We supply gripping equipment to machine builders, who fit it to their own robot arms for packing and palletising.
They need a foam vacuum gripper block that picks cartons and boards of changing size.

1. Gripping face: nominally 200 × 100 mm, used facing down or upright.
2. Airtight loads over the whole face: 6.4 kg facing down, 3.2 kg upright. Cartons, facing down: 4.8 kg over the whole face, or 3 kg over only the middle 120 mm of its length, with no resetting. Suction must be four times the weight facing down and eight times upright.
3. The robot gives compressed air only: 0.3 to 0.7 MPa, dry, filtered to 5 µm, in an 8 mm tube, and release air in a 6 mm tube. Ratings apply at 0.5 MPa, where use may not exceed 300 l/min.
4. Wrist: ISO 9409-1-31.5-4-M5, flange diameter 40 mm, 5 mm locating pin. One person must be able to mount the gripper on an upright wrist, and not upside down.
5. At most 260 mm long, 110 mm wide, 120 mm from wrist face to gripping face, and 2.5 kg.
6. It must survive a 500 N push when the robot overshoots.
7. A vacuum signal for the robot: 24 V DC, four-pin M8 plug.
8. The site is indoors, with carton dust. Users must be able to renew a worn face without opening the air passages. Exhaust must be muffled and kept off the load.
9. The robot cell keeps air on during an emergency stop and keeps people from under the load.
10. Volume: 400 a year.

The maker has a general machine shop with sheet-metal work, welding, moulding and printing, and suppliers of castings, extrusions, rubber, springs and finishes.

# The design

**How much suction 6.4 kg needs**

Facing down, 6.4 kg weighs 62.8 N, and four times that is 251 N. Upright, 3.2 kg with a factor of eight needs the same. At 80 kPa below ambient this takes 3,140 mm² of open area: forty cells of 10 mm, four across at 25 mm and ten along at 20 mm.

A carton over the middle 120 mm covers 24 cells, or 1,885 mm². Four times 3 kg is 118 N, so the vacuum must still reach 63 kPa with 16 cells open. That decides the valves and the ejectors.

**Main choices**

| Question | Chosen | Alternative | Why it loses |
|---|---|---|---|
| Cells | 40 of 10 mm | 20 of 14 mm | Each cell missed costs 5% of the grip instead of 2.5% |
| Open cells | Ball valve in each | Fixed 0.5 mm throttle | A covered carton also leaks; the throttle gives it 0.2 mm², the open valve 1.6 mm² |
| Valve position | Screwed into the front | Behind a clamped plate | One blocked valve means stripping the face |
| Vacuum | Three-stage ejectors | Single stage | If it drew as much as its drive air, 125 l/min over 20 cells would push each ball with 0.05 N, and at 0.3 MPa with 0.05 × (4/6)² = 0.022 N, where three stages give 0.036 N; its spring would have to be weaker still |
| Housing | Two extrusions, 49.6 mm wide | One milled block | 100 × 52 × 200 mm is 2.8 kg of stock, and its long chambers need lids |

A single 100 mm extrusion also loses: its section needs a 113 mm circle at the press, against 72 mm for the narrow one. The two profiles sit at 50 mm pitch, and the 0.4 mm seam takes up their width tolerance.

**A valve that shuts, and opens again**

With every cell open, I estimate 8 l/min through each. In the 1.6 mm² gap between a 5 mm ball and its 5.2 mm pocket that is 83 m/s, or about 4 kPa. Over the ball's 19.6 mm² it gives about 0.08 N. At 0.3 MPa drive air falls to 4/6, and if suction follows, 0.08 × (4/6)² = 0.036 N is left. A spring that resists with 0.06 N when shut would leave the cells open there. This one has 16 coils of 0.13 mm wire and resists with 0.011 N when open and 0.025 N when shut. Facing down, the ball's weight adds 0.005 N, which makes 0.030 N, so by estimate the ball still seats.

On an upright face gravity won't return the ball, hence the spring. Vacuum would still hold a shut ball after a load covers its cell. A 0.5 mm bleed past the seat evens the pressure, and the spring reopens it.

A pressed-in screen of 0.063 mm mesh keeps dust out of the 0.1 mm ball gap and shuts ball and spring into the insert. The insert screws into the 4 mm face wall. Its 9.5 mm head sits inside the foam cell, so a screwdriver reaches it from the front.

**The ejector as one cartridge**

Each profile holds one ejector. Its 1.6 mm throat passes 2.0 mm² × 6 bar absolute × 11.8 = 142 l/min ideally, and about 125 l/min with losses. I estimate 300 l/min of free suction and 85 kPa when sealed. The jet crosses three gaps. The first always draws; rubber flaps close the other two as vacuum deepens.

The stages screw together, with nozzle and cage pressed on, so the ejector can be tested on the bench and drawn out whole. Vacuum over the annulus between the 24 mm bore and the 8 mm nozzle socket lifts it with 402 mm² × 0.085 = 34 N, while 0.5 MPa in the socket pushes back with only 25 N. A 3 mm rubber ring under the cap holds it down and takes up length errors.

**Caps that carry the air**

The port cap feeds both nozzles from one gallery and joins both vacuum chambers with another. Its three ports face back. Release air passes a sprung ball: 0.9 N on a 2.5 mm seat opens at 0.18 MPa, above a full vacuum and below the lowest supply. A 2 mm bore limits the puff.

Bosses on both caps stop against the profiles and squeeze the 1.5 mm gaskets to 1.15 mm. The exhaust passes foam silencers and leaves through the end cap, parallel to the face.

**Hanging it on the wrist**

Two rails hold the plate 24 mm off the back; the supply fitting stands out 20.5 mm. Four 6 mm dowels pass through the plate, so they bear the gripper's weight while one hand steadies it and the first screw goes in. They sit 44 mm above and 40 mm below the wrist axis, which prevents upside-down mounting.

A 500 N push acts 6 mm below the wrist axis and puts about 277 N on the plate's lower ears, 12 mm from the thick pad. Counting only the 44 mm of plate width over the rails, stress is 277 × 12 / (44 × 5² / 6) = 18 MPa. In the profile's face wall, vacuum and push together give 0.11 × 45² / (2 × 4²) = 7 MPa.

**Pieces and processes at 400 a year**

| Pieces | Material | Process and what it asks |
|---|---|---|
| 2 bodies | 6063-T6 | Extruded, sawn, milled; one section over the full length, with slots and screw channels in it |
| 2 caps, 2 rails, plate | 6061-T6 | Milled, anodised; galleries straight and plugged |
| 40 valve bodies | 6061-T6 | Turned; pocket and seat in one chucking |
| Cages, stage rings, outlet diffusers | 6061-T6 | Turned; cages and rings then drilled in a jig |
| Nozzles, first and second diffusers, check seat | Brass C360 | Turned; fine bores and press shanks |
| 2 gaskets | NBR | Laser-cut, for narrow webs |
| 4 flaps | NBR | Die-cut |
| 2 face strips, 2 silencers | Foam | Knife-cut; cut to length |
| Valve and check springs | Stainless 304 | Coiled |

Balls, screens, O-rings, screws, dowels, slot nuts, plugs, fittings and the vacuum switch are bought.

**Tubes and cable**

The fittings and switch swivel, and point toward the gap between the rails. The robot's tubes and cable are tied to the plate through two 5 mm holes and leave by the window in the right rail.

**Assembly and service**

1. Dowel and screw the profiles to the exhaust cap. Slide in the slot nuts and fit the valves.
2. Insert silencers and tested ejectors, then the complete port cap. Its dowels enter before the nozzles meet their sockets.
3. Stick on the foam.
4. Fit the rails loosely, align them with the plate and tighten; the upper screws are reached through the plate.
5. Take the plate off again, screw it to the wrist, hang the gripper and fit four M6 screws from the robot's side, an upper one first, with a hand on the gripper until that one is in.

Worn foam peels off a bare wall and leaves the valves closed up.

**Against the brief**

- Face: met, 200 × 99.6 mm for nominal 200 × 100.
- Airtight loads: to be tested. The area suffices at 80 kPa; the expected 85 kPa is calculated.
- Cartons: to be tested. They need 60 kPa over the whole face and 63 kPa over 24 cells. Before release, the ejectors' flow at 63 kPa must be worked out; the 16 open cells take 16 × 2 = 32 l/min of it. A shut ball reopens only if the carton leaks less than the bleed passes at 0.030 / 7.1 = 4.2 kPa: 0.2 mm² × 130 m/s at 0.4 bar absolute, or 0.6 l/min per cell. Leakier cartons need another bleed or spring.
- Air use: met, about 285 l/min even without losses.
- Supply range: to be tested. At 0.3 MPa with every cell open, the ball gets an estimated 0.036 N against 0.030 N from spring and weight, which is a narrow margin. The valves must be tested for shutting at 0.3 MPa facing down, and for reopening under leaking cartons and on an upright face, where so soft a spring has little force to spare: it lifts the ball off its 3 mm seat only once the pressure across it is down to 0.025 / 7.1 = 3.5 kPa, where 0.06 N would do so at 8.5 kPa. If they don't shut, the ball's gap must be narrowed.
- Wrist and one-way mounting: met, with a 40 mm recess, 5 mm pin and M5 screws on 31.5 mm. Mounting by one person: to be tested, since the weight hangs in front of the plate and tips the dowels in their holes. Should they slip out, the gripper falls on the fitter; the mounting instructions must say to hold it against the plate with one hand until an upper screw is in, and if the dowels slip in the test, the plate needs a catch.
- Size: met at 236.3 mm long, 100 mm wide and 104.5 mm from wrist to face.
- Mass: 2.4 kg estimated; to be weighed.
- Overshoot: stresses are low in plate and face wall, against yields of some 240 and 170 MPa. At the face's lower end the push puts 500 × 161 / 110 = 732 N on the lower ears, or 48 MPa; the full load path and the foam's recovery are to be tested.
- Signal: met by the bought switch.
- Dust: to be tested. The mesh guards the ball's gap but may clog, so a cleaning interval must be set.
- Face renewal: met.
- Exhaust: led off the load; noise to be tested.
- Volume: processes suit 400 a year; not costed.

Four weak spots stay open. Without air the load drops, in under 0.1 s by estimate; a holding valve would help only airtight loads over every cell, so the cell's rule on air supply matters, and the buyer must be asked whether it covers a burst tube. Each open cell leaks about 2 l/min through its bleed, so small loads get less vacuum. The stage rings have only 0.95 mm of wall beside their thread, whose strength is still to be worked out. The hanging dowels are pressed into rail walls 3 mm thick, so they locate and hang the gripper, and the screws carry the working load.

design.py (build123d, millimetres) builds the pieces and their assembly, and ends with product, the parts list, where each made piece names the folder of its shop programs. Its other words: bodies: what moves as one, the first standing still; joins: how the copies of a body hold; joints: a tree, each at 0 in the pose drawn; holds_by: the pair that keeps a setting, or hand, or load; stops: copies that meet at the end of a range; springs: their two ends; order: each copy with the way it comes from, and how far; show: about six seconds of the product at work; stands: false if it is held, hung or bolted down; mounted: what a wall, door or bench holds; hosted: borne by the machine named in part_of; part_of: the larger machine; limbs: a latch, tab or flap that bends as part of its piece; carries: the load of its use; yearly: how many are made in a year; spec: the ratings, loads, sizes and flows of such a product; tools: tool points with their payload. Part 1 of 2:

FILE: design.py
"""Foam area vacuum gripper, 200 x 100: two slotted profiles between two caps, a three-stage ejector cartridge in
each profile, a screw-in ball valve with its filter in each of the 40 foam cells, and a bracket for a robot's wrist.

The back of the body is y = 0, the foam looks toward -y, and the port cap is at the top."""

from math import cos, radians, sin, sqrt, tan

from build123d import *


# ---- Body profile. The two of a gripper are cut from one bar and faced as a pair, to the same length within 0.05.
BODY_PITCH, BODY_D, BODY_L, BODY_R = 50, 52, 200, 1
SEAM = 0.4  # takes up the extrusion's 0.3 in width: the caps' dowels place the profiles, not their sides
BODY_W, WIDTH = BODY_PITCH - SEAM, 2 * BODY_PITCH
AXIS_Y = -19  # side slots, ejector bore and supply gallery
SLOT_MOUTH = 5.4
SLOT_LIP, SLOT_W, SLOT_D, SLOT_CORNER = 1.8, 8.6, 5.8, 1.6  # T-slot for M5 nuts, its inside
REAR_SLOT_X = 7.5
FLUTE_OFFSETS, FLUTE_W = (7, 9, 11, 13), 1  # fine grooves on either hand of a side slot
FLUTE_D = 0.6
WALL, SLOT_WALL, FACE_WALL, DIE_R = 2, 1.5, 4, 0.8
TUBE_D, TUBE_BORE, TUBE_WEB = 29, 22, 16  # the tube that houses ejector and silencer
CHAMBER_Y, CHAMBER_W, CHAMBER_R = -34.5, 45, 1.5  # vacuum chamber behind the face
CHAMBER_D = BODY_D - FACE_WALL + CHAMBER_Y
CAP_DOWEL_YS, CAP_DOWEL_BOSS = (-3, -48.5), 6.6  # two at each end; the upper ones in one set-up with the ejector's seat
CAP_DOWEL_D, CAP_DOWEL_L, CAP_DOWEL_OUT = 3, 12, 7.5  # they enter the body before the nozzles reach their sockets
BODY_DOWEL_REAM, CAP_DOWEL_REAM, DOWEL_PILOT = 7.5, 5, 2.8
CHANNEL_X, CHANNEL_YS, CHANNEL_BOSS, CHANNEL_SLIT = 19.5, (-5.5, -28.5), 3.5, 1.6  # screw channels
CHANNEL_TAP = 12
CHANNELS = [(side * CHANNEL_X, y) for y in CHANNEL_YS for side in (-1, 1)]
BORE_D, BORE_L = 24, 84  # the ejector's seat, bored H7 right down to its shoulder, 0.05 in depth
SEAL_LEAD, SEAL_LEAD_ANGLE = 0.4, 60  # lead-in for O-rings
RELIEF_D, RELIEF_L = BORE_D + 2 * SEAL_LEAD, 15.5  # lets the O-rings pass the suction opening untouched
NOTCH_W, NOTCH_L = 10, 14  # suction opening from chamber to ejector
REAM_SHORT = 0.6  # a reamer ends this far above the floor
LEAD, FINE_LEAD = 0.3, 0.2  # lead-in of small bores and spigots, and where a land is narrow
CARBIDE_ANGLE, DRILL_ANGLE = 140, 118  # drill points

# ---- Foam
FOAM_T, FOAM_W, CELL_D = 19, BODY_W, 10
CELL_PITCH_X, CELL_PITCH_Z, CELL_COLUMNS, CELL_ROWS = 25, 20, 2, 10
CELLS = [((i - (CELL_COLUMNS - 1) / 2) * CELL_PITCH_X, (k - (CELL_ROWS - 1) / 2) * CELL_PITCH_Z)
         for i in range(CELL_COLUMNS) for k in range(CELL_ROWS)]

# ---- Drop-prevention valve: a closed insert, screwed in and out through its foam cell; z counts outward from the body's face.
BALL_D, VALVE_STROKE, SEAT_D, VALVE_OUTLET = 5, 1.2, 3, 2
POCKET_D = 5.2  # bored H7, since the gap round the ball sets its closing force
VALVE_HEAD_D, VALVE_HEAD_H, VALVE_SLOT_W, VALVE_SLOT_D = 9.5, 3.5, 1.5, 1  # the heads also place the foam
VALVE_NECK_D, VALVE_RELIEF, VALVE_TAIL_D, VALVE_FLOOR = 6.9, 1.2, 4.8, 0.9
BLEED_D, BLEED_Z = 0.5, -4.5  # from the ball's pocket past the seat into the chamber, about 2 l/min
SCREEN_MESH = 0.063  # finer than the gap of 0.1 round the ball
SCREEN_D, SCREEN_H, SCREEN_BORE, SCREEN_Z = 6.5, 1.5, 5.2, 0.8
SCREEN_PRESS = 0.1  # more than rim and seat scatter; the hollow rim gives
BACKING_T, BACKING_HOLE, BACKING_HOLE_R, BACKING_HOLES = 0.3, 1.4, 1.8, 6
VALVE_WIRE, VALVE_COIL, VALVE_COILS, VALVE_FITTED, VALVE_FREE = 0.13, 2.5, 16, 4.4, 5.3  # 0.025 N when shut, for a supply of 0.3 MPa


def ball_height(ball, ring):
    """How far a ball's centre stands from a ring of that diameter on which it lies."""
    return sqrt(ball**2 - ring**2) / 2


def cone_length(wide, narrow, angle):
    return (wide - narrow) / 2 / tan(radians(angle / 2))


BALL_Z = SCREEN_Z - BALL_D / 2
SEAT_Z = BALL_Z - VALVE_STROKE - ball_height(BALL_D, SEAT_D)
SPRING_TIP = BALL_Z - ball_height(BALL_D, VALVE_COIL - 2 * VALVE_WIRE)
SPRING_FLOOR = SPRING_TIP - VALVE_FITTED
VALVE_END = SPRING_FLOOR - VALVE_FLOOR

# ---- Caps and gaskets; heights count from the gasket
PORT_CAP_H, EXHAUST_CAP_H, CAP_CHAMFER = 20, 14, 9
GASKET_T, GASKET_GAP = 1.5, 1.15  # squeezed by 23%; by 11 to 30% with sheet 0.15 off and the profiles 0.05 apart
STOP_D, STOP_HOLE = 7, 7.5  # bosses round the screws land on the body and set that squeeze
GASKET_WINDOW, GASKET_WINDOW_Y, GASKET_R = (44, 10), -40, 2
GASKET_DOWEL_HOLE = 2.8  # grips the dowels, so that the gasket stays on its cap
BODY_XS = (-BODY_PITCH / 2, BODY_PITCH / 2)
CAP_DOWELS = [(x, y) for x in BODY_XS for y in CAP_DOWEL_YS]
CAP_SCREWS = [(x0 + x, y) for x0 in BODY_XS for x, y in CHANNELS]
CAP_CBORE_D, CAP_CBORE_L = 8, 4.5
GALLERY_H, VACUUM_Y = 13, -39  # both galleries are drilled from the right and plugged
SUPPLY_GALLERY_D, GALLERY_L = 6.5, 76
PLUG_CBORE_D, PLUG_SINK, PLUG_TAP, PLUG_DRILL, PLUG_L = 9, 0.8, 10.5, 13.5, 8
SOCKET_D, SOCKET_PILOT, SOCKET_L, RISER_D, VACUUM_RISER_D = 8, 7.8, 7.5, 5, 8
# Ports to ISO 16030: lands of 19 or more, and 11 (G1/4) and 7.4 (G1/8) of full thread above the tap's lead of two pitches
SUPPLY_X, RELEASE_X, SENSOR_X, PORT_H = 15.5, -33, 33, PORT_CAP_H / 2
SUPPLY_TAP, SUPPLY_DRILL, PORT_TAP, PORT_DRILL, SENSING_L = 14, 16.5, 9.5, 11, 14.5
DROP_D, DROPS = 2, ((RELEASE_X, -17.5), (SENSOR_X, -13))  # from release valve and sensing port down into the vacuum
EXHAUST_D = 16  # wider than the silencer's bore: back pressure would stall the third stage

# ---- Threads: major diameter, pitch, tap drill (G: ISO 228-1)
M4, M5, M6, M8X1 = (4, 0.7, 3.3), (5, 0.8, 4.2), (6, 1, 5), (8, 1, 7)
M8X075, M22X1 = (8, 0.75, 7.25), (22, 1, 21)
G18, G14 = (9.728, 0.907, 8.8), (13.157, 1.337, 11.8)
M4_CLEAR, M5_CLEAR, M6_CLEAR = 4.8, 5.5, 6.6  # ISO 273, medium; coarse for M4, since the screw channels lie as extruded

# ---- Release check valve; depths count from the back of the port cap. It opens at 0.18 MPa.
# Its drop leaves behind the ball and cuts through the ball's stop, so the ball can't cover it.
CHECK_BALL, CHECK_STROKE, CHECK_SEAT, CHECK_BORE, CHECK_PILOT, CHECK_POCKET = 4, 1.2, 2.5, 5, 4.8, 3.4
CHECK_FLANGE_D, CHECK_FLANGE_T, CHECK_SHANK_L, CHECK_PRESS = 8, 1, 3, 0.03
CHECK_WIRE, CHECK_COIL, CHECK_COILS, CHECK_FITTED, CHECK_FREE = 0.3, 3.1, 9, 7, 9.5
CHECK_CENTRE = PORT_DRILL + CHECK_SHANK_L + ball_height(CHECK_BALL, CHECK_SEAT)
CHECK_STOP = CHECK_CENTRE + CHECK_STROKE + ball_height(CHECK_BALL, CHECK_POCKET)
CHECK_TIP = CHECK_CENTRE + ball_height(CHECK_BALL, CHECK_COIL - 2 * CHECK_WIRE)
CHECK_FLOOR = CHECK_TIP + CHECK_FITTED

# ---- Ejector. Worked out for 0.5 MPa: 125 l/min of air, about 300 l/min of free suction, -85 kPa with the face sealed.
# Its stages are screwed together, and cage and nozzle pressed on: it is tested, pushed in and drawn out by its nozzle in one piece.
# It holds no vacuum without air: the robot keeps the supply on in a stop, and nobody stands under the load.
PRESS, BORE_PLAY, SOCKET_PLAY = 0.04, 0.1, 0.2  # on the diameter
CORD, GLAND_W, GLAND_DEPTH = 1.5, 2.1, 1.2  # O-rings are squeezed by 20%
STAGE_RING_BORE, NOZZLE_RING_BORE = 21.5, 5.5  # O-rings
# An O-ring under the cap holds the cartridge on its shoulder. The cartridge is gauged to 0.1 in length, so the squeeze is 0.45 to 0.85.
BUFFER_BORE, BUFFER_CORD = 8, 3
HUB_D = 7  # the reamed bore that lines up nozzle and diffusers
SPIGOT_L, SPIGOT_GLAND, NOZZLE_FLANGE_D, NOZZLE_FLANGE_T, NOZZLE_SHANK = 7.5, 4, 13.5, 1.8, 4
NOZZLE_L, NOZZLE_ROOT, NOZZLE_TIP = 10, 5.6, 3.8
NOZZLE_INLET, NOZZLE_INLET_END, NOZZLE_THROAT, NOZZLE_EXIT, NOZZLE_CONE = 3.2, 5, 1.6, 2.2, 2.8
CAGE_D, CAGE_L, CAGE_WINDOW, CAGE_WINDOW_Z, CAGE_WINDOWS = 9.5, 18, 4, -10.5, 4
STAGE_PITCH, STAGE_SPIGOT_L, STAGE_WALL_T, STAGE_GLAND = 26, 6, 11, 7.4
STAGE_RELIEF_D, STAGE_RELIEF_L, STAGE_THREAD_L = 20.4, 2, 7.5  # of the spigot's thread; the length of the skirt's
STAGE_HOLE_D, STAGE_HOLE_R, STAGE_HOLES = 3.5, 6.6, 8
FLAP_D, FLAP_T, FLAP_HUB, FLAP_GAP, FLAP_LIFT = 19, 0.3, 8, 0.25, 45
COLLAR_D, COLLAR_T = 9.4, 1.5
JET_GAPS = (2, 2.5, 3.5)  # where the jet draws air
FIRST_MOUTH, FIRST_THROAT, FIRST_TUBE, FIRST_TIP, FIRST_NOSE = 4.6, 3.5, 6, 5.6, 2
SECOND_MOUTH, SECOND_THROAT, SECOND_TUBE = 5.6, 5, 7
OUTLET_MOUTH, OUTLET_THROAT, OUTLET_EXIT, OUTLET_CONE, OUTLET_TUBE, OUTLET_L = 13, 9, 14, 34, 15.5, 70
MOUTH_ANGLE = 60
SILENCER_D, SILENCER_BORE, SILENCER_L = 22, 14, 58

# ---- Bracket; z counts from the wrist's axis
WRIST_RISE = 6  # above the middle of the body
BRACKET_W, EDGE_C = 95, 0.5
RAIL_D, RAIL_TOP, RAIL_BOTTOM = 24, 62.5, -77.5
RAIL_W = 22
WINDOW_L, WINDOW_W, WINDOW_R = 100, 18, 6.5
DOWEL_D, DOWEL_X, DOWEL_ZS = 6, 37.5, (-40, 44)  # unequal, so that the gripper goes on one way up only
DOWEL_L, DOWEL_OUT = 16, 11.5  # right through the plate's ears: the gripper hangs on them until it is screwed
DOWEL_PRESS, DOWEL_PLAY, DOWEL_NOTCH = 0.02, 0.05, 9.5
EAR_SCREW_X, EAR_SCREW_Z = 42, 55  # heads flush with the edge
EAR_TAP, EAR_DRILL = 13, 16
RAIL_SCREW_X = BODY_PITCH / 2 + REAR_SLOT_X
RAIL_SCREW_ZS, RAIL_CBORE_D, RAIL_GRIP = (56.2, -70), 9, 6.7
KEY_HOLE = 5  # lets a key through the plate to the upper rail screws
TIE_HOLE, TIE_X, TIE_Z = 5, 18, 52  # a cable tie through these holds the robot's tubes and cable to the plate
NUT_W, NUT_T, NUT_L, NUT_CORNER, NUT_TONGUE_W, NUT_TONGUE_H = 8, 3.5, 14, 1, 5.2, 1.5
PLATE_L, PLATE_T, PLATE_R, EAR_T, PAD_L = 120, 12, 3, 5, 86
LIGHTEN_X, LIGHTEN_W, LIGHTEN_L, LIGHTEN_R = 34, 19, 66, 6
# Wrist flange ISO 9409-1-31.5-4-M5, centred on its outer diameter of 40
WRIST_PCD, WRIST_D, WRIST_RECESS, WRIST_PIN_D, WRIST_PIN_L = 31.5, 40, 2.5, 5, 10
WRIST_CBORE_D, WRIST_CBORE_L, WRIST_BORE = 9.5, 5.5, 12

# ---- Bought parts
CAP_HEADS = {4: (7, 3), 5: (8.5, 4), 6: (10, 5)}  # ISO 4762: head and key
SUNK_KEY = 3.5  # depth of the hexagon socket in plugs and hollow bolts
# Fittings and switch swivel on hollow bolts, and lie flat on the back with their leads toward the gap between the rails.
BANJO_G14, BANJO_G18 = (7, 17, 18, 6), (5.5, 14, 15, 4)  # length of the thread, diameter and height of the ring, key
BANJO_HEAD_H, BANJO_STEP, SWIVEL = 2.5, 1.5, 25
SUPPLY_TUBE, RELEASE_TUBE, FITTING_WALL, FITTING_RING_T, FITTING_NECK_L, TUBE_DEPTH = 8, 6, 2.7, 1.5, 3, 15
PLUG_SLOT_W, PLUG_SLOT_L, PLUG_KEY = 1.2, 2, 5
SWITCH_L, SWITCH_R, SWITCH_MOUTH = 20, 1, 3
CONNECTOR_L, CONNECTOR_CUP = 9, 6
CONNECTOR_PIN_D, CONNECTOR_PIN_L, CONNECTOR_PINS = 1, 5, ((-1.7, -0.5), (1.7, -0.5), (-1.1, 1.4), (1.1, 1.4))

# ---- Heights in the assembly
BODY_Z = EXHAUST_CAP_H + GASKET_GAP
MIDDLE_Z, BODY_TOP = BODY_Z + BODY_L / 2, BODY_Z + BODY_L
PORT_CAP_Z = BODY_TOP + GASKET_GAP
WRIST_Z = MIDDLE_Z + WRIST_RISE
WRIST_Y = RAIL_D + PLATE_T - WRIST_RECESS
FACE_Y = -BODY_D - FOAM_T
OUTLET_Z = BODY_TOP - BORE_L + STAGE_WALL_T
STAGE_ZS = (OUTLET_Z + 2 * STAGE_PITCH, OUTLET_Z + STAGE_PITCH)
NOZZLE_Z = STAGE_ZS[0] + CAGE_L
BUFFER_Z = (NOZZLE_Z + NOZZLE_FLANGE_T + PORT_CAP_Z) / 2

ON_BASE, HANGING = (Align.CENTER, Align.CENTER, Align.MIN), (Align.CENTER, Align.CENTER, Align.MAX)
PLUS_Y, MINUS_Y, PLUS_X, PLUS_Z, MINUS_Z = (0, 1, 0), (0, -1, 0), (1, 0, 0), (0, 0, 1), (0, 0, -1)


def facing(point, way):
    """A place at point whose own z axis looks along way."""
    return Location(Plane(point, x_dir=(0, 1, 0) if way[0] else (1, 0, 0), z_dir=way))


def led_in_hole(d, depth=None, lead=LEAD, angle=90):
    """A hole with a chamfered mouth, at the current locations."""
    Hole(d / 2, depth)
    Cone(d / 2, d / 2 + lead, cone_length(2 * lead, 0, angle), align=HANGING, mode=Mode.SUBTRACT)


def drilled_hole(d, depth):
    """A blind hole that ends in the drill's point."""
    Hole(d / 2, depth)
    with Locations((0, 0, -depth)):
        Cone(0, d / 2, cone_length(d, 0, CARBIDE_ANGLE), align=HANGING, mode=Mode.SUBTRACT)


def tapped_hole(thread, tapped, drilled):
    """A blind thread, drawn at its major diameter, with the tap drill's hole below it."""
    Hole(thread[0] / 2, tapped)
    Hole(thread[2] / 2, drilled)


def reamed_hole(d, depth):
    """A blind hole for a cap's dowel, with the drill's hole below it."""
    led_in_hole(d, depth, FINE_LEAD)
    drilled_hole(DOWEL_PILOT, depth + REAM_SHORT)


def port(thread, tapped, drilled):
    """A blind thread with an entry chamfer."""
    led_in_hole(thread[0], tapped, FINE_LEAD)
    Hole(thread[2] / 2, drilled)


def half_section(points):
    """The face that is revolved about z, from (diameter, z) corners."""
    with BuildSketch(Plane.XZ) as section:
        with BuildLine():
            Polyline([(d / 2, z) for d, z in points], close=True)
        make_face()
    return section.sketch


# ---------------------------------------------------------------- body

def profile_section():
    """The extrusion: four T-slots, the ejector tube, two side hollows with screw channels, and the chamber."""
    side, housing_w, housing_d = BODY_W / 2, SLOT_W + 2 * SLOT_WALL, SLOT_D + SLOT_WALL
    inner_wall, boss_x = CHAMBER_Y + WALL, CHANNEL_X - CHANNEL_BOSS
    with BuildSketch() as hollow:
        Polygon((TUBE_WEB / 2, AXIS_Y), (TUBE_WEB / 2, inner_wall), (boss_x, inner_wall),
                (boss_x, AXIS_Y - housing_w / 2), (side - housing_d, AXIS_Y - housing_w / 2 + SLOT_WALL),
                (side - housing_d, AXIS_Y + housing_w / 2), (side - WALL, AXIS_Y + housing_w / 2),
                (side - WALL, CHANNEL_YS[0] - CHANNEL_BOSS), (boss_x, CHANNEL_YS[0] - CHANNEL_BOSS), (boss_x, -WALL),
                (REAR_SLOT_X + housing_w / 2, -WALL), (REAR_SLOT_X + housing_w / 2, -housing_d), align=None)
        with Locations((0, AXIS_Y)):
            Circle(TUBE_D / 2, mode=Mode.SUBTRACT)
        fillet(hollow.vertices(), DIE_R)
        with Locations([(CHANNEL_X, y) for y in CHANNEL_YS]):
            Circle(M4[2] / 2)
            Rectangle(CHANNEL_BOSS + DIE_R, CHANNEL_SLIT, align=(Align.MAX, Align.CENTER))
    with BuildSketch() as chamber:
        with Locations((0, CHAMBER_Y)):
            Rectangle(CHAMBER_W, CHAMBER_D, align=(Align.CENTER, Align.MAX))
        with Locations((0, CAP_DOWEL_YS[1])):
            Circle(CAP_DOWEL_BOSS / 2, mode=Mode.SUBTRACT)
        fillet(chamber.vertices(), CHAMBER_R)
    with BuildSketch() as slot:
        with Locations((0, -SLOT_LIP)):
            Rectangle(SLOT_W, SLOT_D - SLOT_LIP, align=(Align.CENTER, Align.MAX))
        chamfer(slot.vertices().group_by(Axis.Y)[0], SLOT_CORNER)
        fillet(slot.vertices(), DIE_R / 2)
        Rectangle(SLOT_MOUTH, SLOT_D)
    with BuildSketch() as section:
        RectangleRounded(BODY_W, BODY_D, BODY_R, align=(Align.CENTER, Align.MAX))
        with Locations(Pos(-REAR_SLOT_X, 0), Pos(REAR_SLOT_X, 0), Pos(side, AXIS_Y) * Rot(Z=-90), Pos(-side, AXIS_Y) * Rot(Z=90)):
            add(slot.sketch, mode=Mode.SUBTRACT)
        with Locations([(x, AXIS_Y + way * offset) for x in (-side, side) for way in (-1, 1) for offset in FLUTE_OFFSETS]):
            SlotOverall(2 * FLUTE_D, FLUTE_W, mode=Mode.SUBTRACT)
        with Locations((0, AXIS_Y)):
            Circle(TUBE_BORE / 2, mode=Mode.SUBTRACT)
        add([hollow.sketch, hollow.sketch.mirror(Plane.YZ), chamber.sketch], mode=Mode.SUBTRACT)
    return section.sketch


def make_body():
    """The face wall is part of the profile; it is tapped for the valves."""
    with BuildPart() as body:
        extrude(profile_section(), BODY_L, dir=PLUS_Z)
        with Locations([facing((x, -BODY_D, BODY_L / 2 + z), MINUS_Y) for x, z in CELLS]):
            led_in_hole(M8X075[0], FACE_WALL, FINE_LEAD)
        with Locations((0, AXIS_Y, BODY_L)):
            led_in_hole(RELIEF_D, RELIEF_L, FINE_LEAD)
            with Locations((0, 0, -RELIEF_L)):
                led_in_hole(BORE_D, BORE_L - RELIEF_L, SEAL_LEAD, SEAL_LEAD_ANGLE)
            Box(NOTCH_W, AXIS_Y - CHAMBER_Y, NOTCH_L, align=(Align.CENTER, Align.MAX, Align.MAX), mode=Mode.SUBTRACT)
        for z, way in ((0, MINUS_Z), (BODY_L, PLUS_Z)):
            with Locations([facing((x, y, z), way) for x, y in CHANNELS]):
                Hole(M4[0] / 2, CHANNEL_TAP)
            with Locations([facing((0, y, z), way) for y in CAP_DOWEL_YS]):
                reamed_hole(CAP_DOWEL_D + DOWEL_PLAY, BODY_DOWEL_REAM)
    return body.part


def make_foam_strip():
    with BuildPart() as foam:
        with BuildSketch():
            Rectangle(FOAM_W, BODY_L)
            with Locations(CELLS):
                Circle(CELL_D / 2, mode=Mode.SUBTRACT)
        extrude(amount=FOAM_T)
    return foam.part


def valve_outside():
    """Head, thread relief, thread, neck and tail."""
    thread, under_seat = M8X075[0], SEAT_Z - VALVE_FLOOR
    return [(VALVE_HEAD_D - 2 * LEAD, VALVE_HEAD_H), (VALVE_HEAD_D, VALVE_HEAD_H - LEAD), (VALVE_HEAD_D, 0),
            (VALVE_NECK_D, 0), (VALVE_NECK_D, -VALVE_RELIEF), (thread, -VALVE_RELIEF), (thread, (thread - VALVE_NECK_D) / 2 - FACE_WALL),
            (VALVE_NECK_D, -FACE_WALL), (VALVE_NECK_D, under_seat), (VALVE_TAIL_D, under_seat), (VALVE_TAIL_D, VALVE_END + LEAD),
            (VALVE_TAIL_D - 2 * LEAD, VALVE_END)]


def valve_inside():
    """The screen's seat, the ball's pocket, the spring's pocket and the outlet."""
    rim = SCREEN_D - SCREEN_PRESS
    return [(rim + 2 * FINE_LEAD, VALVE_HEAD_H), (rim, VALVE_HEAD_H - FINE_LEAD), (rim, SCREEN_Z), (POCKET_D, SCREEN_Z), (POCKET_D, SEAT_Z),
            (SEAT_D, SEAT_Z), (SEAT_D, SPRING_FLOOR), (VALVE_OUTLET, SPRING_FLOOR), (VALVE_OUTLET, VALVE_END)]


def make_valve_body():
    """The pressed-in screen shuts ball and spring in, so they stay when the foam is peeled or the valve taken out."""
    with BuildPart() as valve:
        revolve(half_section(valve_outside() + valve_inside()[::-1]), Axis.Z)
        with Locations((0, 0, VALVE_HEAD_H)):
            Box(2 * VALVE_HEAD_D, VALVE_SLOT_W, VALVE_SLOT_D, align=HANGING, mode=Mode.SUBTRACT)
        with Locations(facing((VALVE_NECK_D / 2, 0, BLEED_Z), PLUS_X)):
            Hole(BLEED_D / 2, VALVE_NECK_D / 2)
    return valve.part


def coil(outer, wire, fitted):
    with BuildPart() as spring:
        with BuildSketch():
            Circle(outer / 2)
            Circle(outer / 2 - wire, mode=Mode.SUBTRACT)
        extrude(amount=fitted)
    return spring.part


def make_valve_spring():
    return coil(VALVE_COIL, VALVE_WIRE, VALVE_FITTED)


# ---------------------------------------------------------------- caps

def cap_blank(height, way):
    """A cap that grows from its gasket face, up (1) or down (-1), with its chamfer, stops, screw holes and dowel holes."""
    with BuildPart() as cap:
        with BuildSketch():
            RectangleRounded(WIDTH, BODY_D, BODY_R, align=(Align.CENTER, Align.MAX))
        extrude(amount=way * height)
        with BuildSketch():
            with Locations(CAP_SCREWS):
                Circle(STOP_D / 2)
        extrude(amount=-way * GASKET_GAP)
        with BuildSketch(Plane.YZ):
            with Locations((-BODY_D, way * height)):
                RegularPolygon(CAP_CHAMFER, 4)
        extrude(amount=WIDTH, both=True, mode=Mode.SUBTRACT)
        with Locations([facing((x, y, way * height), (0, 0, way)) for x, y in CAP_SCREWS]):
            CounterBoreHole(M4_CLEAR / 2, CAP_CBORE_D / 2, CAP_CBORE_L)
        with Locations([facing((x, y, 0), (0, 0, -way)) for x, y in CAP_DOWELS]):
            reamed_hole(CAP_DOWEL_D - DOWEL_PRESS, CAP_DOWEL_REAM)
    return cap.part


def make_port_cap():
    with BuildPart() as cap:
        add(cap_blank(PORT_CAP_H, 1))
        # supply: port, gallery, and a socket for each nozzle
        with Locations(facing((WIDTH / 2, AXIS_Y, GALLERY_H), PLUS_X)):
            Hole(PLUG_CBORE_D / 2, PLUG_SINK)
            drilled_hole(SUPPLY_GALLERY_D, GALLERY_L)
            tapped_hole(M8X1, PLUG_TAP, PLUG_DRILL)
        with Locations(facing((SUPPLY_X, 0, PORT_H), PLUS_Y)):
            port(G14, SUPPLY_TAP, SUPPLY_DRILL)
        with Locations([facing((x, AXIS_Y, 0), MINUS_Z) for x in BODY_XS]):
            led_in_hole(SOCKET_D, SOCKET_L - REAM_SHORT, SEAL_LEAD, SEAL_LEAD_ANGLE)
            Hole(SOCKET_PILOT / 2, SOCKET_L)
            drilled_hole(RISER_D, GALLERY_H)
        # vacuum: a gallery joins the chambers of both profiles
        with Locations(facing((WIDTH / 2, VACUUM_Y, GALLERY_H), PLUS_X)):
            Hole(G18[0] / 2, PLUG_TAP)
            drilled_hole(G18[2], GALLERY_L)
        with Locations([facing((x, VACUUM_Y, 0), MINUS_Z) for x in BODY_XS]):
            drilled_hole(VACUUM_RISER_D, GALLERY_H)
        # release and sensing ports
        for x, depth in ((RELEASE_X, CHECK_STOP), (SENSOR_X, SENSING_L)):
            with Locations(facing((x, 0, PORT_H), PLUS_Y)):
                port(G18, PORT_TAP, PORT_DRILL)
                Hole(CHECK_PILOT / 2, depth)
        with Locations(facing((RELEASE_X, -PORT_DRILL, PORT_H), PLUS_Y)):
            led_in_hole(CHECK_BORE, CHECK_SHANK_L + REAM_SHORT)
            Hole(CHECK_POCKET / 2, CHECK_FLOOR - PORT_DRILL)
        with Locations([facing((x, y, 0), MINUS_Z) for x, y in DROPS]):
            Hole(DROP_D / 2, PORT_H)
    return cap.part


def make_exhaust_cap():
    with BuildPart() as cap:
        add(cap_blank(EXHAUST_CAP_H, -1))
        with Locations([(x, AXIS_Y) for x in BODY_XS]):
            Hole(EXHAUST_D / 2)
    return cap.part


def make_cap_gasket():
    with BuildPart() as gasket:
        with BuildSketch():
            RectangleRounded(WIDTH, BODY_D, BODY_R, align=(Align.CENTER, Align.MAX))
            with Locations([(x, AXIS_Y) for x in BODY_XS]):
                Circle(RELIEF_D / 2, mode=Mode.SUBTRACT)
            with Locations([(x, GASKET_WINDOW_Y) for x in BODY_XS]):
                RectangleRounded(*GASKET_WINDOW, GASKET_R, mode=Mode.SUBTRACT)
            with Locations(CAP_SCREWS):
                Circle(STOP_HOLE / 2, mode=Mode.SUBTRACT)
            with Locations(CAP_DOWELS):
                Circle(GASKET_DOWEL_HOLE / 2, mode=Mode.SUBTRACT)
        extrude(amount=GASKET_T)
    return gasket.part


def check_seat_outside():
    shank = CHECK_BORE + CHECK_PRESS
    return [(CHECK_FLANGE_D, CHECK_FLANGE_T), (CHECK_FLANGE_D, 0), (shank, 0), (shank, LEAD - CHECK_SHANK_L), (shank - 2 * LEAD, -CHECK_SHANK_L)]


def make_check_seat():
    with BuildPart() as seat:
        revolve(half_section([(CHECK_SEAT, CHECK_FLANGE_T), *check_seat_outside(), (CHECK_SEAT, -CHECK_SHANK_L)]), Axis.Z)
    return seat.part


def make_check_spring():
    return coil(CHECK_COIL, CHECK_WIRE, CHECK_FITTED)


# ---------------------------------------------------------------- ejector; outlines run downstream, toward -z

def cut_gland(bore, z):
    """The O-ring's groove, from z upward, on a piece that goes into this bore."""
    revolve(half_section([(bore - 2 * GLAND_DEPTH, z), (bore, z), (bore, z + GLAND_W), (bore - 2 * GLAND_DEPTH, z + GLAND_W)]),
            Axis.Z, mode=Mode.SUBTRACT)


def mixing_throat(top, bottom, mouth, throat):
    """A mouth and a straight throat. Only the last stage widens after it: the others hand their speed on."""
    return [(mouth, top), (throat, top - cone_length(mouth, throat, MOUTH_ANGLE)), (throat, bottom)]


NOZZLE_TOP = NOZZLE_FLANGE_T + SPIGOT_L
NOZZLE_GLAND_Z = NOZZLE_FLANGE_T + SPIGOT_GLAND
STAGE_GLAND_Z = -STAGE_GLAND - GLAND_W
STAGE_L = STAGE_PITCH + STAGE_SPIGOT_L
FIRST_TOP, FIRST_END = CAGE_L - NOZZLE_L - JET_GAPS[0], JET_GAPS[1] - STAGE_PITCH
SECOND_END = JET_GAPS[2] - STAGE_PITCH


def nozzle_outside():
    spigot, shank = SOCKET_D - SOCKET_PLAY, HUB_D + PRESS
    return [(spigot - 2 * LEAD, NOZZLE_TOP), (spigot, NOZZLE_TOP - LEAD), (spigot, NOZZLE_FLANGE_T), (NOZZLE_FLANGE_D, NOZZLE_FLANGE_T),
            (NOZZLE_FLANGE_D, 0), (shank, 0), (shank, -NOZZLE_SHANK), (NOZZLE_ROOT, -NOZZLE_SHANK - (shank - NOZZLE_ROOT) / 2), (NOZZLE_TIP, -NOZZLE_L)]


def nozzle_inside():
    return [(NOZZLE_INLET, NOZZLE_TOP), (NOZZLE_INLET, -NOZZLE_INLET_END),
            (NOZZLE_THROAT, -NOZZLE_INLET_END - cone_length(NOZZLE_INLET, NOZZLE_THROAT, DRILL_ANGLE)),
            (NOZZLE_THROAT, NOZZLE_CONE - NOZZLE_L), (NOZZLE_EXIT, -NOZZLE_L)]


def make_drive_nozzle():
    """Its spigot takes the supply from the port cap; z = 0 is the underside of its flange."""
    with BuildPart() as nozzle:
        revolve(half_section(nozzle_outside() + nozzle_inside()[::-1]), Axis.Z)
        cut_gland(SOCKET_D, NOZZLE_GLAND_Z)
    return nozzle.part


def make_nozzle_cage():
    """Pressed on the first diffuser; it carries the nozzle and lets the vacuum reach the first gap."""
    with BuildPart() as cage:
        Cylinder(CAGE_D / 2, CAGE_L, align=HANGING)
        with Locations(facing((0, 0, 0), PLUS_Z), facing((0, 0, -CAGE_L), MINUS_Z)):
            led_in_hole(HUB_D)
        with Locations((0, 0, CAGE_WINDOW_Z)), PolarLocations(CAGE_D / 2, CAGE_WINDOWS), Locations(Rot(Y=90)):
            Hole(CAGE_WINDOW / 2, CAGE_D / 2)
    return cage.part


def stage_head():
    """The spigot that screws into the stage above, and the rim that slides in the body."""
    thread = M22X1[0]
    return [(STAGE_RELIEF_D, 0), (thread, (STAGE_RELIEF_D - thread) / 2), (thread, -STAGE_SPIGOT_L), (BORE_D - BORE_PLAY, -STAGE_SPIGOT_L)]


def cut_stage_grooves():
    """The relief behind the spigot's thread, and the O-ring's groove."""
    low, high = -STAGE_SPIGOT_L, STAGE_RELIEF_L - STAGE_SPIGOT_L
    revolve(half_section([(STAGE_RELIEF_D, low), (BORE_D, low), (BORE_D, high), (STAGE_RELIEF_D, high)]), Axis.Z, mode=Mode.SUBTRACT)
    cut_gland(BORE_D, STAGE_GLAND_Z)


def stage_outside():
    return [*stage_head(), (BORE_D - BORE_PLAY, FINE_LEAD - STAGE_L), (BORE_D - BORE_PLAY - 2 * FINE_LEAD, -STAGE_L)]


def make_stage_ring():
    """The wall between two stages: a diffuser in its hub, valve holes round it, and a threaded skirt for the next stage."""
    with BuildPart() as ring:
        revolve(half_section([(0, 0), *stage_outside(), (0, -STAGE_L)]), Axis.Z)
        cut_stage_grooves()
        with Locations(facing((0, 0, -STAGE_L), MINUS_Z)):
            tapped_hole(M22X1, STAGE_THREAD_L, STAGE_L - STAGE_WALL_T)
        with Locations(facing((0, 0, -STAGE_WALL_T), MINUS_Z)):
            led_in_hole(HUB_D, lead=FINE_LEAD)
        with PolarLocations(STAGE_HOLE_R, STAGE_HOLES, 180 / STAGE_HOLES):
            Hole(STAGE_HOLE_D / 2)
    return ring.part


def diffuser_foot(tube, end):
    """The shank that is pressed into a stage ring, the step and collar that hold the flap, and the tube below them."""
    step = -STAGE_WALL_T
    collar = step - FLAP_GAP
    return [(HUB_D + PRESS, step), (FLAP_HUB, step), (FLAP_HUB, collar), (COLLAR_D, collar), (COLLAR_D, collar - COLLAR_T),
            (tube, collar - COLLAR_T), (tube, end)]


def first_outside():
    return [(FIRST_TIP, FIRST_TOP), (HUB_D + PRESS, FIRST_TOP - FIRST_NOSE), *diffuser_foot(FIRST_TUBE, FIRST_END)]


def first_inside():
    return mixing_throat(FIRST_TOP, FIRST_END, FIRST_MOUTH, FIRST_THROAT)


def make_first_diffuser():
    with BuildPart() as diffuser:
        revolve(half_section(first_outside() + first_inside()[::-1]), Axis.Z)
    return diffuser.part


def second_outside():
    return [(HUB_D - LEAD, 0), (HUB_D + PRESS, -2 * LEAD), *diffuser_foot(SECOND_TUBE, SECOND_END)]


def second_inside():
    return mixing_throat(0, SECOND_END, SECOND_MOUTH, SECOND_THROAT)


def make_second_diffuser():
    with BuildPart() as diffuser:
        revolve(half_section(second_outside() + second_inside()[::-1]), Axis.Z)
    return diffuser.part


def outlet_outside():
    return [*stage_head(), (BORE_D - BORE_PLAY, LEAD - STAGE_WALL_T), (BORE_D - BORE_PLAY - 2 * LEAD, -STAGE_WALL_T),
            (OUTLET_TUBE, -STAGE_WALL_T), (OUTLET_TUBE, LEAD - OUTLET_L), (OUTLET_TUBE - 2 * LEAD, -OUTLET_L)]


def outlet_inside():
    return [*mixing_throat(0, OUTLET_CONE - OUTLET_L, OUTLET_MOUTH, OUTLET_THROAT), (OUTLET_EXIT, -OUTLET_L)]


def make_outlet_diffuser():
    with BuildPart() as diffuser:
        revolve(half_section(outlet_outside() + outlet_inside()[::-1]), Axis.Z)
        cut_stage_grooves()
    return diffuser.part


def make_flap():
    """Held at its hub under a stage ring's holes; it lifts while the stage below still draws."""
    with BuildPart() as flap:
        with BuildSketch():
            Circle(FLAP_D / 2)
            Circle(FLAP_HUB / 2, mode=Mode.SUBTRACT)
        extrude(amount=FLAP_T)
    return flap.part


def make_silencer():
    """Lines the tube from the ejector down to the exhaust cap."""
    with BuildPart() as silencer:
        Cylinder(SILENCER_D / 2, SILENCER_L, align=ON_BASE)
        Hole(SILENCER_BORE / 2)
    return silencer.part


# ---------------------------------------------------------------- bracket

def make_right_rail():
    with BuildPart() as rail:
        with BuildSketch(Plane.YZ.offset(BRACKET_W / 2)):
            with Locations((0, RAIL_BOTTOM)):
                Rectangle(RAIL_D, RAIL_TOP - RAIL_BOTTOM, align=Align.MIN)
            with Locations((RAIL_D / 2, 0)):
                RectangleRounded(WINDOW_W, WINDOW_L, WINDOW_R, mode=Mode.SUBTRACT)
        extrude(amount=-RAIL_W)
        chamfer(rail.faces().filter_by(Plane.YZ).edges(), EDGE_C)
        with Locations([facing((RAIL_SCREW_X, RAIL_D, z), PLUS_Y) for z in RAIL_SCREW_ZS]):
            CounterBoreHole(M5_CLEAR / 2, RAIL_CBORE_D / 2, RAIL_D - RAIL_GRIP)
        with Locations([facing((EAR_SCREW_X, RAIL_D, way * EAR_SCREW_Z), PLUS_Y) for way in (-1, 1)]):
            tapped_hole(M6, EAR_TAP, EAR_DRILL)
        with Locations([facing((DOWEL_X, RAIL_D, z), PLUS_Y) for z in DOWEL_ZS]):
            led_in_hole(DOWEL_D - DOWEL_PRESS, RAIL_D / 2)
    return rail.part


def make_left_rail():
    with BuildPart() as rail:
        add(make_right_rail())
        mirror(about=Plane.YZ, mode=Mode.REPLACE)
    return rail.part


EAR_SCREWS = [(i * EAR_SCREW_X, k * EAR_SCREW_Z) for i in (-1, 1) for k in (-1, 1)]
DOWELS = [(i * DOWEL_X, z) for i in (-1, 1) for z in DOWEL_ZS]
TIE_HOLES = [(i * TIE_X, TIE_Z) for i in (-1, 1)]
KEY_HOLES = [(i * RAIL_SCREW_X, RAIL_SCREW_ZS[0]) for i in (-1, 1)]
WRIST_SCREWS = [(i * WRIST_PCD / sqrt(8), k * WRIST_PCD / sqrt(8)) for i in (-1, 1) for k in (-1, 1)]


def make_robot_plate():
    """Its face on the rails is y = 0."""
    with BuildPart() as plate:
        with BuildSketch(Plane.XZ):
            RectangleRounded(BRACKET_W, PLATE_L, PLATE_R)
        extrude(amount=-EAR_T)
        chamfer(plate.faces().sort_by(Axis.Y)[0].edges(), EDGE_C)
        with BuildSketch(Plane.XZ.offset(-EAR_T)):
            Rectangle(BRACKET_W, PAD_L)
            with Locations((-LIGHTEN_X, 0), (LIGHTEN_X, 0)):
                RectangleRounded(LIGHTEN_W, LIGHTEN_L, LIGHTEN_R, mode=Mode.SUBTRACT)
            with Locations(DOWELS):
                Circle(DOWEL_NOTCH / 2, mode=Mode.SUBTRACT)
        extrude(amount=EAR_T - PLATE_T)
        with Locations(facing((0, PLATE_T, 0), PLUS_Y)):
            led_in_hole(WRIST_D, WRIST_RECESS)
            Hole(WRIST_BORE / 2)
        with Locations(facing((0, PLATE_T - WRIST_RECESS, WRIST_PCD / 2), PLUS_Y)):
            led_in_hole(WRIST_PIN_D - DOWEL_PRESS)
        with Locations([facing((x, 0, z), MINUS_Y) for x, z in WRIST_SCREWS]):
            CounterBoreHole(M5_CLEAR / 2, WRIST_CBORE_D / 2, WRIST_CBORE_L)
        with Locations([facing((x, 0, z), MINUS_Y) for x, z in EAR_SCREWS]):
            Hole(M6_CLEAR / 2)
        with Locations([facing((x, 0, z), MINUS_Y) for x, z in DOWELS]):
            led_in_hole(DOWEL_D + DOWEL_PLAY, EAR_T)
        with Locations([facing((x, 0, z), MINUS_Y) for x, z in KEY_HOLES]):
            Hole(KEY_HOLE / 2)
        with Locations([facing((x, 0, z), MINUS_Y) for x, z in TIE_HOLES]):
            led_in_hole(TIE_HOLE)
    return plate.part


# ---------------------------------------------------------------- bought parts, to catalogue sizes

def hexagon(across, z, height, mode=Mode.ADD):
    with BuildSketch(Plane.XY.offset(z)) as outline:
        RegularPolygon(across / 2, 6, major_radius=False)
    extrude(outline.sketch, height, mode=mode)


def make_cap_screw(d, length):
    head, key = CAP_HEADS[d]
    with BuildPart() as screw:
        revolve(half_section([(0, d), (head - d / 5, d), (head, 0.9 * d), (head, 0), (d, 0), (d, d / 10 - length), (0.8 * d, -length), (0, -length)]), Axis.Z)
        hexagon(key, d, -0.55 * d, Mode.SUBTRACT)
    return screw.part


def make_dowel(d, length):
    with BuildPart() as dowel:
        Cylinder(d / 2, length, align=ON_BASE)
        chamfer(dowel.edges().filter_by(GeomType.CIRCLE), d / 10)
    return dowel.part


def make_ball(d):
    with BuildPart() as ball:
        Sphere(d / 2)
    return ball.part


def make_valve_screen():
    """A rim crimped round wire cloth and its perforated backing, whose solid middle stops the ball."""
    with BuildPart() as screen:
        Cylinder(SCREEN_D / 2, SCREEN_H, align=ON_BASE)
        chamfer(screen.edges().filter_by(GeomType.CIRCLE), FINE_LEAD)
        with Locations((0, 0, SCREEN_H)):
            Hole(SCREEN_BORE / 2, SCREEN_H - BACKING_T)
            with PolarLocations(BACKING_HOLE_R, BACKING_HOLES):
                Hole(BACKING_HOLE / 2)
    return screen.part


def make_o_ring(bore, cord=CORD):
    with BuildPart() as ring:
        Torus((bore + cord) / 2, cord / 2)
    return ring.part


def make_slot_nut():
    with BuildPart() as nut:
        Box(NUT_W, NUT_L, NUT_T, align=HANGING)
        chamfer(nut.edges().filter_by(Axis.Y).group_by(Axis.Z)[0], NUT_CORNER)
        chamfer(nut.edges().filter_by(Axis.Y).group_by(Axis.Z)[-1], LEAD)
        Box(NUT_TONGUE_W, NUT_L, NUT_TONGUE_H, align=ON_BASE)
        Hole(M5[0] / 2)
    return nut.part


def hollow_bolt(thread, banjo):
    """The thread and the socket head of a swivel's bolt."""
    thread_l, ring_d, ring_h, key = banjo
    head, top = ring_d - 2 * BANJO_STEP, ring_h + BANJO_HEAD_H
    revolve(half_section([(0, top), (head - 2 * EDGE_C, top), (head, top - EDGE_C), (head, ring_h), (thread[0], ring_h),
                          (thread[0], EDGE_C - thread_l), (thread[0] - 2 * EDGE_C, -thread_l), (0, -thread_l)]), Axis.Z)
    hexagon(key, top, -SUNK_KEY, Mode.SUBTRACT)


def fitting_length(banjo):
    """From the bolt's axis to the release ring."""
    return banjo[1] / 2 + TUBE_DEPTH


def make_fitting(thread, banjo, tube):
    """A push-in banjo elbow: a ring on a hollow bolt, and a barrel with its release ring along +y."""
    thread_l, ring_d, ring_h, _ = banjo
    length = fitting_length(banjo)
    with BuildPart() as fitting:
        Cylinder(ring_d / 2, ring_h, align=ON_BASE)
        hollow_bolt(thread, banjo)
        with Locations(facing((0, 0, ring_h / 2), PLUS_Y)):
            Cylinder(tube / 2 + FITTING_WALL, length - FITTING_NECK_L, align=ON_BASE)
        with Locations(facing((0, length, ring_h / 2), PLUS_Y)):
            Cylinder(tube / 2 + FITTING_WALL / 2, FITTING_NECK_L, align=HANGING)
            Cylinder(tube / 2 + FITTING_WALL, FITTING_RING_T, align=HANGING)
            CounterBoreHole(tube / 2 - 1, tube / 2, TUBE_DEPTH, length)
        with Locations(facing((0, 0, -thread_l), MINUS_Z)):
            Hole(tube / 2 - 0.5, thread_l + (ring_h + tube) / 2)
    return fitting.part


def make_gallery_plug(thread, slotted):
    with BuildPart() as plug:
        Cylinder(thread[0] / 2, PLUG_L, align=HANGING)
        chamfer(plug.edges().filter_by(GeomType.CIRCLE), LEAD)
        if slotted:
            Box(2 * thread[0], PLUG_SLOT_W, PLUG_SLOT_L, align=HANGING, mode=Mode.SUBTRACT)
        else:
            hexagon(PLUG_KEY, 0, -SUNK_KEY, Mode.SUBTRACT)
    return plug.part


def make_vacuum_switch():
    """It lies along +y from its hollow bolt, and ends in an M8 plug with four pins, A-coded: IEC 61076-2-104."""
    thread_l, width, height, _ = BANJO_G18
    with BuildPart() as switch:
        with BuildSketch() as outline:
            Rectangle(width, SWITCH_L, align=(Align.CENTER, Align.MIN))
            fillet(outline.vertices().group_by(Axis.Y)[-1], SWITCH_R)
            Circle(width / 2)
        extrude(amount=height)
        hollow_bolt(G18, BANJO_G18)
        with Locations(facing((0, SWITCH_L + CONNECTOR_L, height / 2), PLUS_Y)):
            Cylinder(M8X1[0] / 2, CONNECTOR_L, align=HANGING)
            Hole(CONNECTOR_CUP / 2, CONNECTOR_CUP)
            with Locations([(x, y, -CONNECTOR_CUP) for x, y in CONNECTOR_PINS]):
                Cylinder(CONNECTOR_PIN_D / 2, CONNECTOR_PIN_L, align=ON_BASE)
        with Locations(facing((0, 0, -thread_l), MINUS_Z)):
            Hole(SWITCH_MOUTH / 2, thread_l)
    return switch.part


# ---------------------------------------------------------------- assembly

VALVES = [(x0 + x, MIDDLE_Z + z) for x0 in BODY_XS for x, z in CELLS]
STAGES = [(x, z) for x in BODY_XS for z in STAGE_ZS]
RAIL_SCREWS = [(side * RAIL_SCREW_X, WRIST_Z + z) for side in (-1, 1) for z in RAIL_SCREW_ZS]
PORT_Z, GALLERY_Z = PORT_CAP_Z + PORT_H, PORT_CAP_Z + GALLERY_H
CAP_DOWEL_ENDS = ((EXHAUST_CAP_H + CAP_DOWEL_OUT, MINUS_Z), (PORT_CAP_Z - CAP_DOWEL_OUT, PLUS_Z))


def in_cell(x, z, out):
    """A place on a valve's axis, so far out from the body's face."""
    return facing((x, -BODY_D - out, z), MINUS_Y)


def swivel(x):
    """The angle by which the fitting at x points in from straight down."""
    return SWIVEL if x > 0 else -SWIVEL


def on_port(x):
    return facing((x, 0, PORT_Z), PLUS_Y) * Rot(Z=swivel(x))

if __name__ == "__main__":
    body, foam_strip = make_body(), make_foam_strip()
    valve_body, valve_screen, valve_spring = make_valve_body(), make_valve_screen(), make_valve_spring()
    port_cap, exhaust_cap, cap_gasket = make_port_cap(), make_exhaust_cap(), make_cap_gasket()
    check_seat, check_spring = make_check_seat(), make_check_spring()
    drive_nozzle, nozzle_cage, stage_ring, flap = make_drive_nozzle(), make_nozzle_cage(), make_stage_ring(), make_flap()
    first_diffuser, second_diffuser, outlet_diffuser = make_first_diffuser(), make_second_diffuser(), make_outlet_diffuser()
    silencer, left_rail, right_rail, robot_plate = make_silencer(), make_left_rail(), make_right_rail(), make_robot_plate()
    valve_ball, check_ball = make_ball(BALL_D), make_ball(CHECK_BALL)
    stage_o_ring, nozzle_o_ring, buffer_ring = make_o_ring(STAGE_RING_BORE), make_o_ring(NOZZLE_RING_BORE), make_o_ring(BUFFER_BORE, BUFFER_CORD)
    port_cap_screw, exhaust_cap_screw = make_cap_screw(4, 25), make_cap_screw(4, 20)
    rail_screw, ear_screw, wrist_screw = make_cap_screw(5, 12), make_cap_screw(6, 16), make_cap_screw(5, 10)
    rail_dowel, wrist_pin, slot_nut = make_dowel(DOWEL_D, DOWEL_L), make_dowel(WRIST_PIN_D, WRIST_PIN_L), make_slot_nut()
    cap_dowel = make_dowel(CAP_DOWEL_D, CAP_DOWEL_L)
    supply_fitting, release_fitting = make_fitting(G14, BANJO_G14, SUPPLY_TUBE), make_fitting(G18, BANJO_G18, RELEASE_TUBE)
    supply_plug, vacuum_plug = make_gallery_plug(M8X1, True), make_gallery_plug(G18, False)
    vacuum_switch = make_vacuum_switch()

    assembly = Compound(children=[
        *[Location((x, 0, BODY_Z)) * body for x in BODY_XS],  # Body
        *[facing((x, -BODY_D, MIDDLE_Z), MINUS_Y) * foam_strip for x in BODY_XS],  # Foam strip
        *[in_cell(x, z, 0) * valve_body for x, z in VALVES],  # Valve body
        *[in_cell(x, z, SCREEN_Z) * valve_screen for x, z in VALVES],  # Valve screen
        *[in_cell(x, z, BALL_Z) * valve_ball for x, z in VALVES],  # Valve ball
        *[in_cell(x, z, SPRING_FLOOR) * valve_spring for x, z in VALVES],  # Valve spring
        Location((0, 0, PORT_CAP_Z)) * port_cap,  # Port cap-1
        Location((0, 0, EXHAUST_CAP_H)) * exhaust_cap,  # Exhaust cap-1
        *[Location((0, 0, z - (GASKET_GAP + GASKET_T) / 2)) * cap_gasket for z in (BODY_Z, PORT_CAP_Z)],  # Cap gasket
        *[facing((x, y, z), way) * cap_dowel for z, way in CAP_DOWEL_ENDS for x, y in CAP_DOWELS],  # Cap dowel
        *[Location((x, y, PORT_CAP_Z + PORT_CAP_H - CAP_CBORE_L)) * port_cap_screw for x, y in CAP_SCREWS],  # Port cap screw
        *[facing((x, y, CAP_CBORE_L), MINUS_Z) * exhaust_cap_screw for x, y in CAP_SCREWS],  # Exhaust cap screw
        *[Location((x, AXIS_Y, NOZZLE_Z)) * drive_nozzle for x in BODY_XS],  # Drive nozzle
        *[Location((x, AXIS_Y, NOZZLE_Z + NOZZLE_GLAND_Z + GLAND_W / 2)) * nozzle_o_ring for x in BODY_XS],  # Nozzle O-ring
        *[Location((x, AXIS_Y, BUFFER_Z)) * buffer_ring for x in BODY_XS],  # Buffer ring
        *[Location((x, AXIS_Y, NOZZLE_Z)) * nozzle_cage for x in BODY_XS],  # Nozzle cage
        *[Location((x, AXIS_Y, z)) * stage_ring for x, z in STAGES],  # Stage ring
        *[Location((x, AXIS_Y, z - STAGE_WALL_T - FLAP_T)) * flap for x, z in STAGES],  # Flap
        *[Location((x, AXIS_Y, STAGE_ZS[0])) * first_diffuser for x in BODY_XS],  # First diffuser
        *[Location((x, AXIS_Y, STAGE_ZS[1])) * second_diffuser for x in BODY_XS],  # Second diffuser
        *[Location((x, AXIS_Y, OUTLET_Z)) * outlet_diffuser for x in BODY_XS],  # Outlet diffuser
        *[Location((x, AXIS_Y, z + STAGE_GLAND_Z + GLAND_W / 2)) * stage_o_ring for x in BODY_XS for z in (*STAGE_ZS, OUTLET_Z)],  # Stage O-ring
        *[Location((x, AXIS_Y, EXHAUST_CAP_H)) * silencer for x in BODY_XS],  # Silencer
        facing((RELEASE_X, -PORT_DRILL, PORT_Z), PLUS_Y) * check_seat,  # Check seat-1
        Location((RELEASE_X, -CHECK_CENTRE, PORT_Z)) * check_ball,  # Check ball-1
        facing((RELEASE_X, -CHECK_FLOOR, PORT_Z), PLUS_Y) * check_spring,  # Check spring-1
        on_port(SUPPLY_X) * supply_fitting,  # Supply fitting-1
        on_port(RELEASE_X) * release_fitting,  # Release fitting-1
        facing((WIDTH / 2 - PLUG_SINK, AXIS_Y, GALLERY_Z), PLUS_X) * supply_plug,  # Supply plug-1
        facing((WIDTH / 2, VACUUM_Y, GALLERY_Z), PLUS_X) * vacuum_plug,  # Vacuum plug-1
        on_port(SENSOR_X) * vacuum_switch,  # Vacuum switch-1
        Location((0, 0, WRIST_Z)) * left_rail,  # Left rail-1
        Location((0, 0, WRIST_Z)) * right_rail,  # Right rail-1
        *[facing((x, -SLOT_LIP, z), PLUS_Y) * slot_nut for x, z in RAIL_SCREWS],  # Slot nut
        *[facing((x, RAIL_GRIP, z), PLUS_Y) * rail_screw for x, z in RAIL_SCREWS],  # Rail screw
        *[facing((x, RAIL_D + DOWEL_OUT, WRIST_Z + z), MINUS_Y) * rail_dowel for x, z in DOWELS],  # Rail dowel
        Location((0, RAIL_D, WRIST_Z)) * robot_plate,  # Robot plate-1
        *[facing((x, RAIL_D + EAR_T, WRIST_Z + z), PLUS_Y) * ear_screw for x, z in EAR_SCREWS],  # Ear screw
        *[facing((x, RAIL_D + WRIST_CBORE_L, WRIST_Z + z), MINUS_Y) * wrist_screw for x, z in WRIST_SCREWS],  # Wrist screw
        facing((0, WRIST_Y - WRIST_PIN_L / 2, WRIST_Z + WRIST_PCD / 2), PLUS_Y) * wrist_pin,  # Wrist pin-1
    ])


def copies(name, *numbers):
    return [f"{name}-{n}" for n in numbers]


def every(name, count):
    return copies(name, *range(1, count + 1))


def made(folder, material, finish):
    return {"folder": folder, "material": material, "finish": finish}


def thread_of(thread, male, start, end):
    return {"male": male, "d": thread[0], "pitch": thread[1], "from": start, "to": end}


def screws_in(thread, length):
    return [thread_of(thread, True, [0, 0, 0], [0, 0, -length])]


def tube_mouth(x, banjo):
    """A point just inside the fitting at x."""
    reach, angle = fitting_length(banjo) - FITTING_NECK_L, radians(swivel(x))
    return [x - reach * sin(angle), banjo[2] / 2, PORT_Z - reach * cos(angle)]


def put(names, way, travel):
    return {"put": [names] if isinstance(names, str) else names, "from": way, "travel": travel}


def valve_steps(n):
    """A valve is closed on the bench, mouth up, and screwed in whole."""
    return [{"group": f"valve {n}", "steps": [
        {"put": [f"Valve body-{n}"]}, put(f"Valve spring-{n}", MINUS_Y, 15), put(f"Valve ball-{n}", MINUS_Y, 10),
        put(f"Valve screen-{n}", MINUS_Y, 5)]},
        put(f"@valve {n}", MINUS_Y, 12)]


def stage_group(number, diffuser, o_ring, *more):
    """The flap goes on the diffuser, and the ring is pressed over it."""
    return {"group": f"stage {number}", "steps": [
        {"put": [diffuser]}, put(f"Flap-{number}", PLUS_Z, 25), put(f"Stage ring-{number}", PLUS_Z, 45),
        put(f"Stage O-ring-{o_ring}", PLUS_Z, 15), *more]}


def ejector_steps(n):
    """The cartridge is screwed together on the bench, and pushed in by its nozzle."""
    return [stage_group(2 * n, f"Second diffuser-{n}", 3 * n - 1),
            stage_group(2 * n - 1, f"First diffuser-{n}", 3 * n - 2, put(f"Nozzle cage-{n}", PLUS_Z, 10), put(f"Drive nozzle-{n}", PLUS_Z, 15),
                        put(f"Buffer ring-{n}", PLUS_Z, 12), put(f"Nozzle O-ring-{n}", PLUS_Z, 10)),
            {"group": f"ejector {n}", "steps": [
                {"put": [f"Outlet diffuser-{n}"]}, put(f"Stage O-ring-{3 * n}", PLUS_Z, 15),
                put(f"@stage {2 * n}", PLUS_Z, 10), put(f"@stage {2 * n - 1}", PLUS_Z, 10)]},
            put(f"@ejector {n}", PLUS_Z, 150)]


def flaps(stage, angle):
    """Both wings of that stage's flap, in both ejectors."""
    return {f"flap {n} {wing}": angle for n in (stage - 1, stage + 1) for wing in WINGS}


NUMBERED_VALVES = list(enumerate(VALVES, 1))
WINGS = {"left": -1, "right": 1}
CARTON_H = 120
ALL_VALVES = [f"valve {n}" for n, _ in NUMBERED_VALVES]
COVERED = [f"valve {n}" for n, (x, z) in NUMBERED_VALVES if abs(z - MIDDLE_Z) < CARTON_H / 2]
EXHAUST_MOUTH = [BODY_XS[0], AXIS_Y, 1]
CELL_MOUTH = [VALVES[0][0], FACE_Y + 1, VALVES[0][1]]
SPIGOT_THREAD = thread_of(M22X1, True, [0, 0, 0], [0, 0, STAGE_RELIEF_L - STAGE_SPIGOT_L])
ALLOY, BRASS = "aluminium 6061-T6", "brass C360"

product = {
    "name": "Foam area vacuum gripper 200 x 100",
    "yearly": 400,
    "part_of": "robot arm",
    "stands": False,
    "mounted": ["Robot plate-1"],
    "pieces": {
        "Body": {**made("body", "aluminium 6063-T6", "#36363d anodised aluminium"),
                 "threads": [thread_of(M8X075, False, [x, -BODY_D, BODY_L / 2 + z], [x, FACE_WALL - BODY_D, BODY_L / 2 + z]) for x, z in CELLS]},
        "Foam strip": made("foam_strip", "foam", "#343539 foam"),
        "Valve body": {**made("valve_body", ALLOY, "black anodised aluminium"),  # screwed in with sealant, to 0.5 N m
                       "threads": [thread_of(M8X075, True, [0, 0, -VALVE_RELIEF], [0, 0, -FACE_WALL])]},
        "Valve spring": made("valve_spring", "stainless steel 304", "stainless steel"),
        "Port cap": made("port_cap", ALLOY, "#0f5fb4 anodised aluminium"),
        "Exhaust cap": made("exhaust_cap", ALLOY, "#0f5fb4 anodised aluminium"),
        "Cap gasket": made("cap_gasket", "rubber NBR", "#747478 rubber"),
        "Drive nozzle": made("drive_nozzle", BRASS, "brass"),
        "Nozzle cage": made("nozzle_cage", ALLOY, "aluminium"),
        "Stage ring": {**made("stage_ring", ALLOY, "aluminium"),  # its threads are greased, and screwed up by hand
                       "threads": [SPIGOT_THREAD, thread_of(M22X1, False, [0, 0, -STAGE_L], [0, 0, STAGE_THREAD_L - STAGE_L])]},
        "Flap": made("flap", "rubber NBR", "black rubber"),
        "First diffuser": made("first_diffuser", BRASS, "brass"),
        "Second diffuser": made("second_diffuser", BRASS, "brass"),
        "Outlet diffuser": {**made("outlet_diffuser", ALLOY, "aluminium"), "threads": [SPIGOT_THREAD]},
        "Silencer": made("silencer", "foam", "#d8d4c8 foam"),
        "Check seat": made("check_seat", BRASS, "brass"),
        "Check spring": made("check_spring", "stainless steel 304", "stainless steel"),
        "Left rail": made("left_rail", ALLOY, "#646b69 anodised aluminium"),
        "Right rail": made("right_rail", ALLOY, "#646b69 anodised aluminium"),
        "Robot plate": made("robot_plate", ALLOY, "#545553 anodised aluminium"),
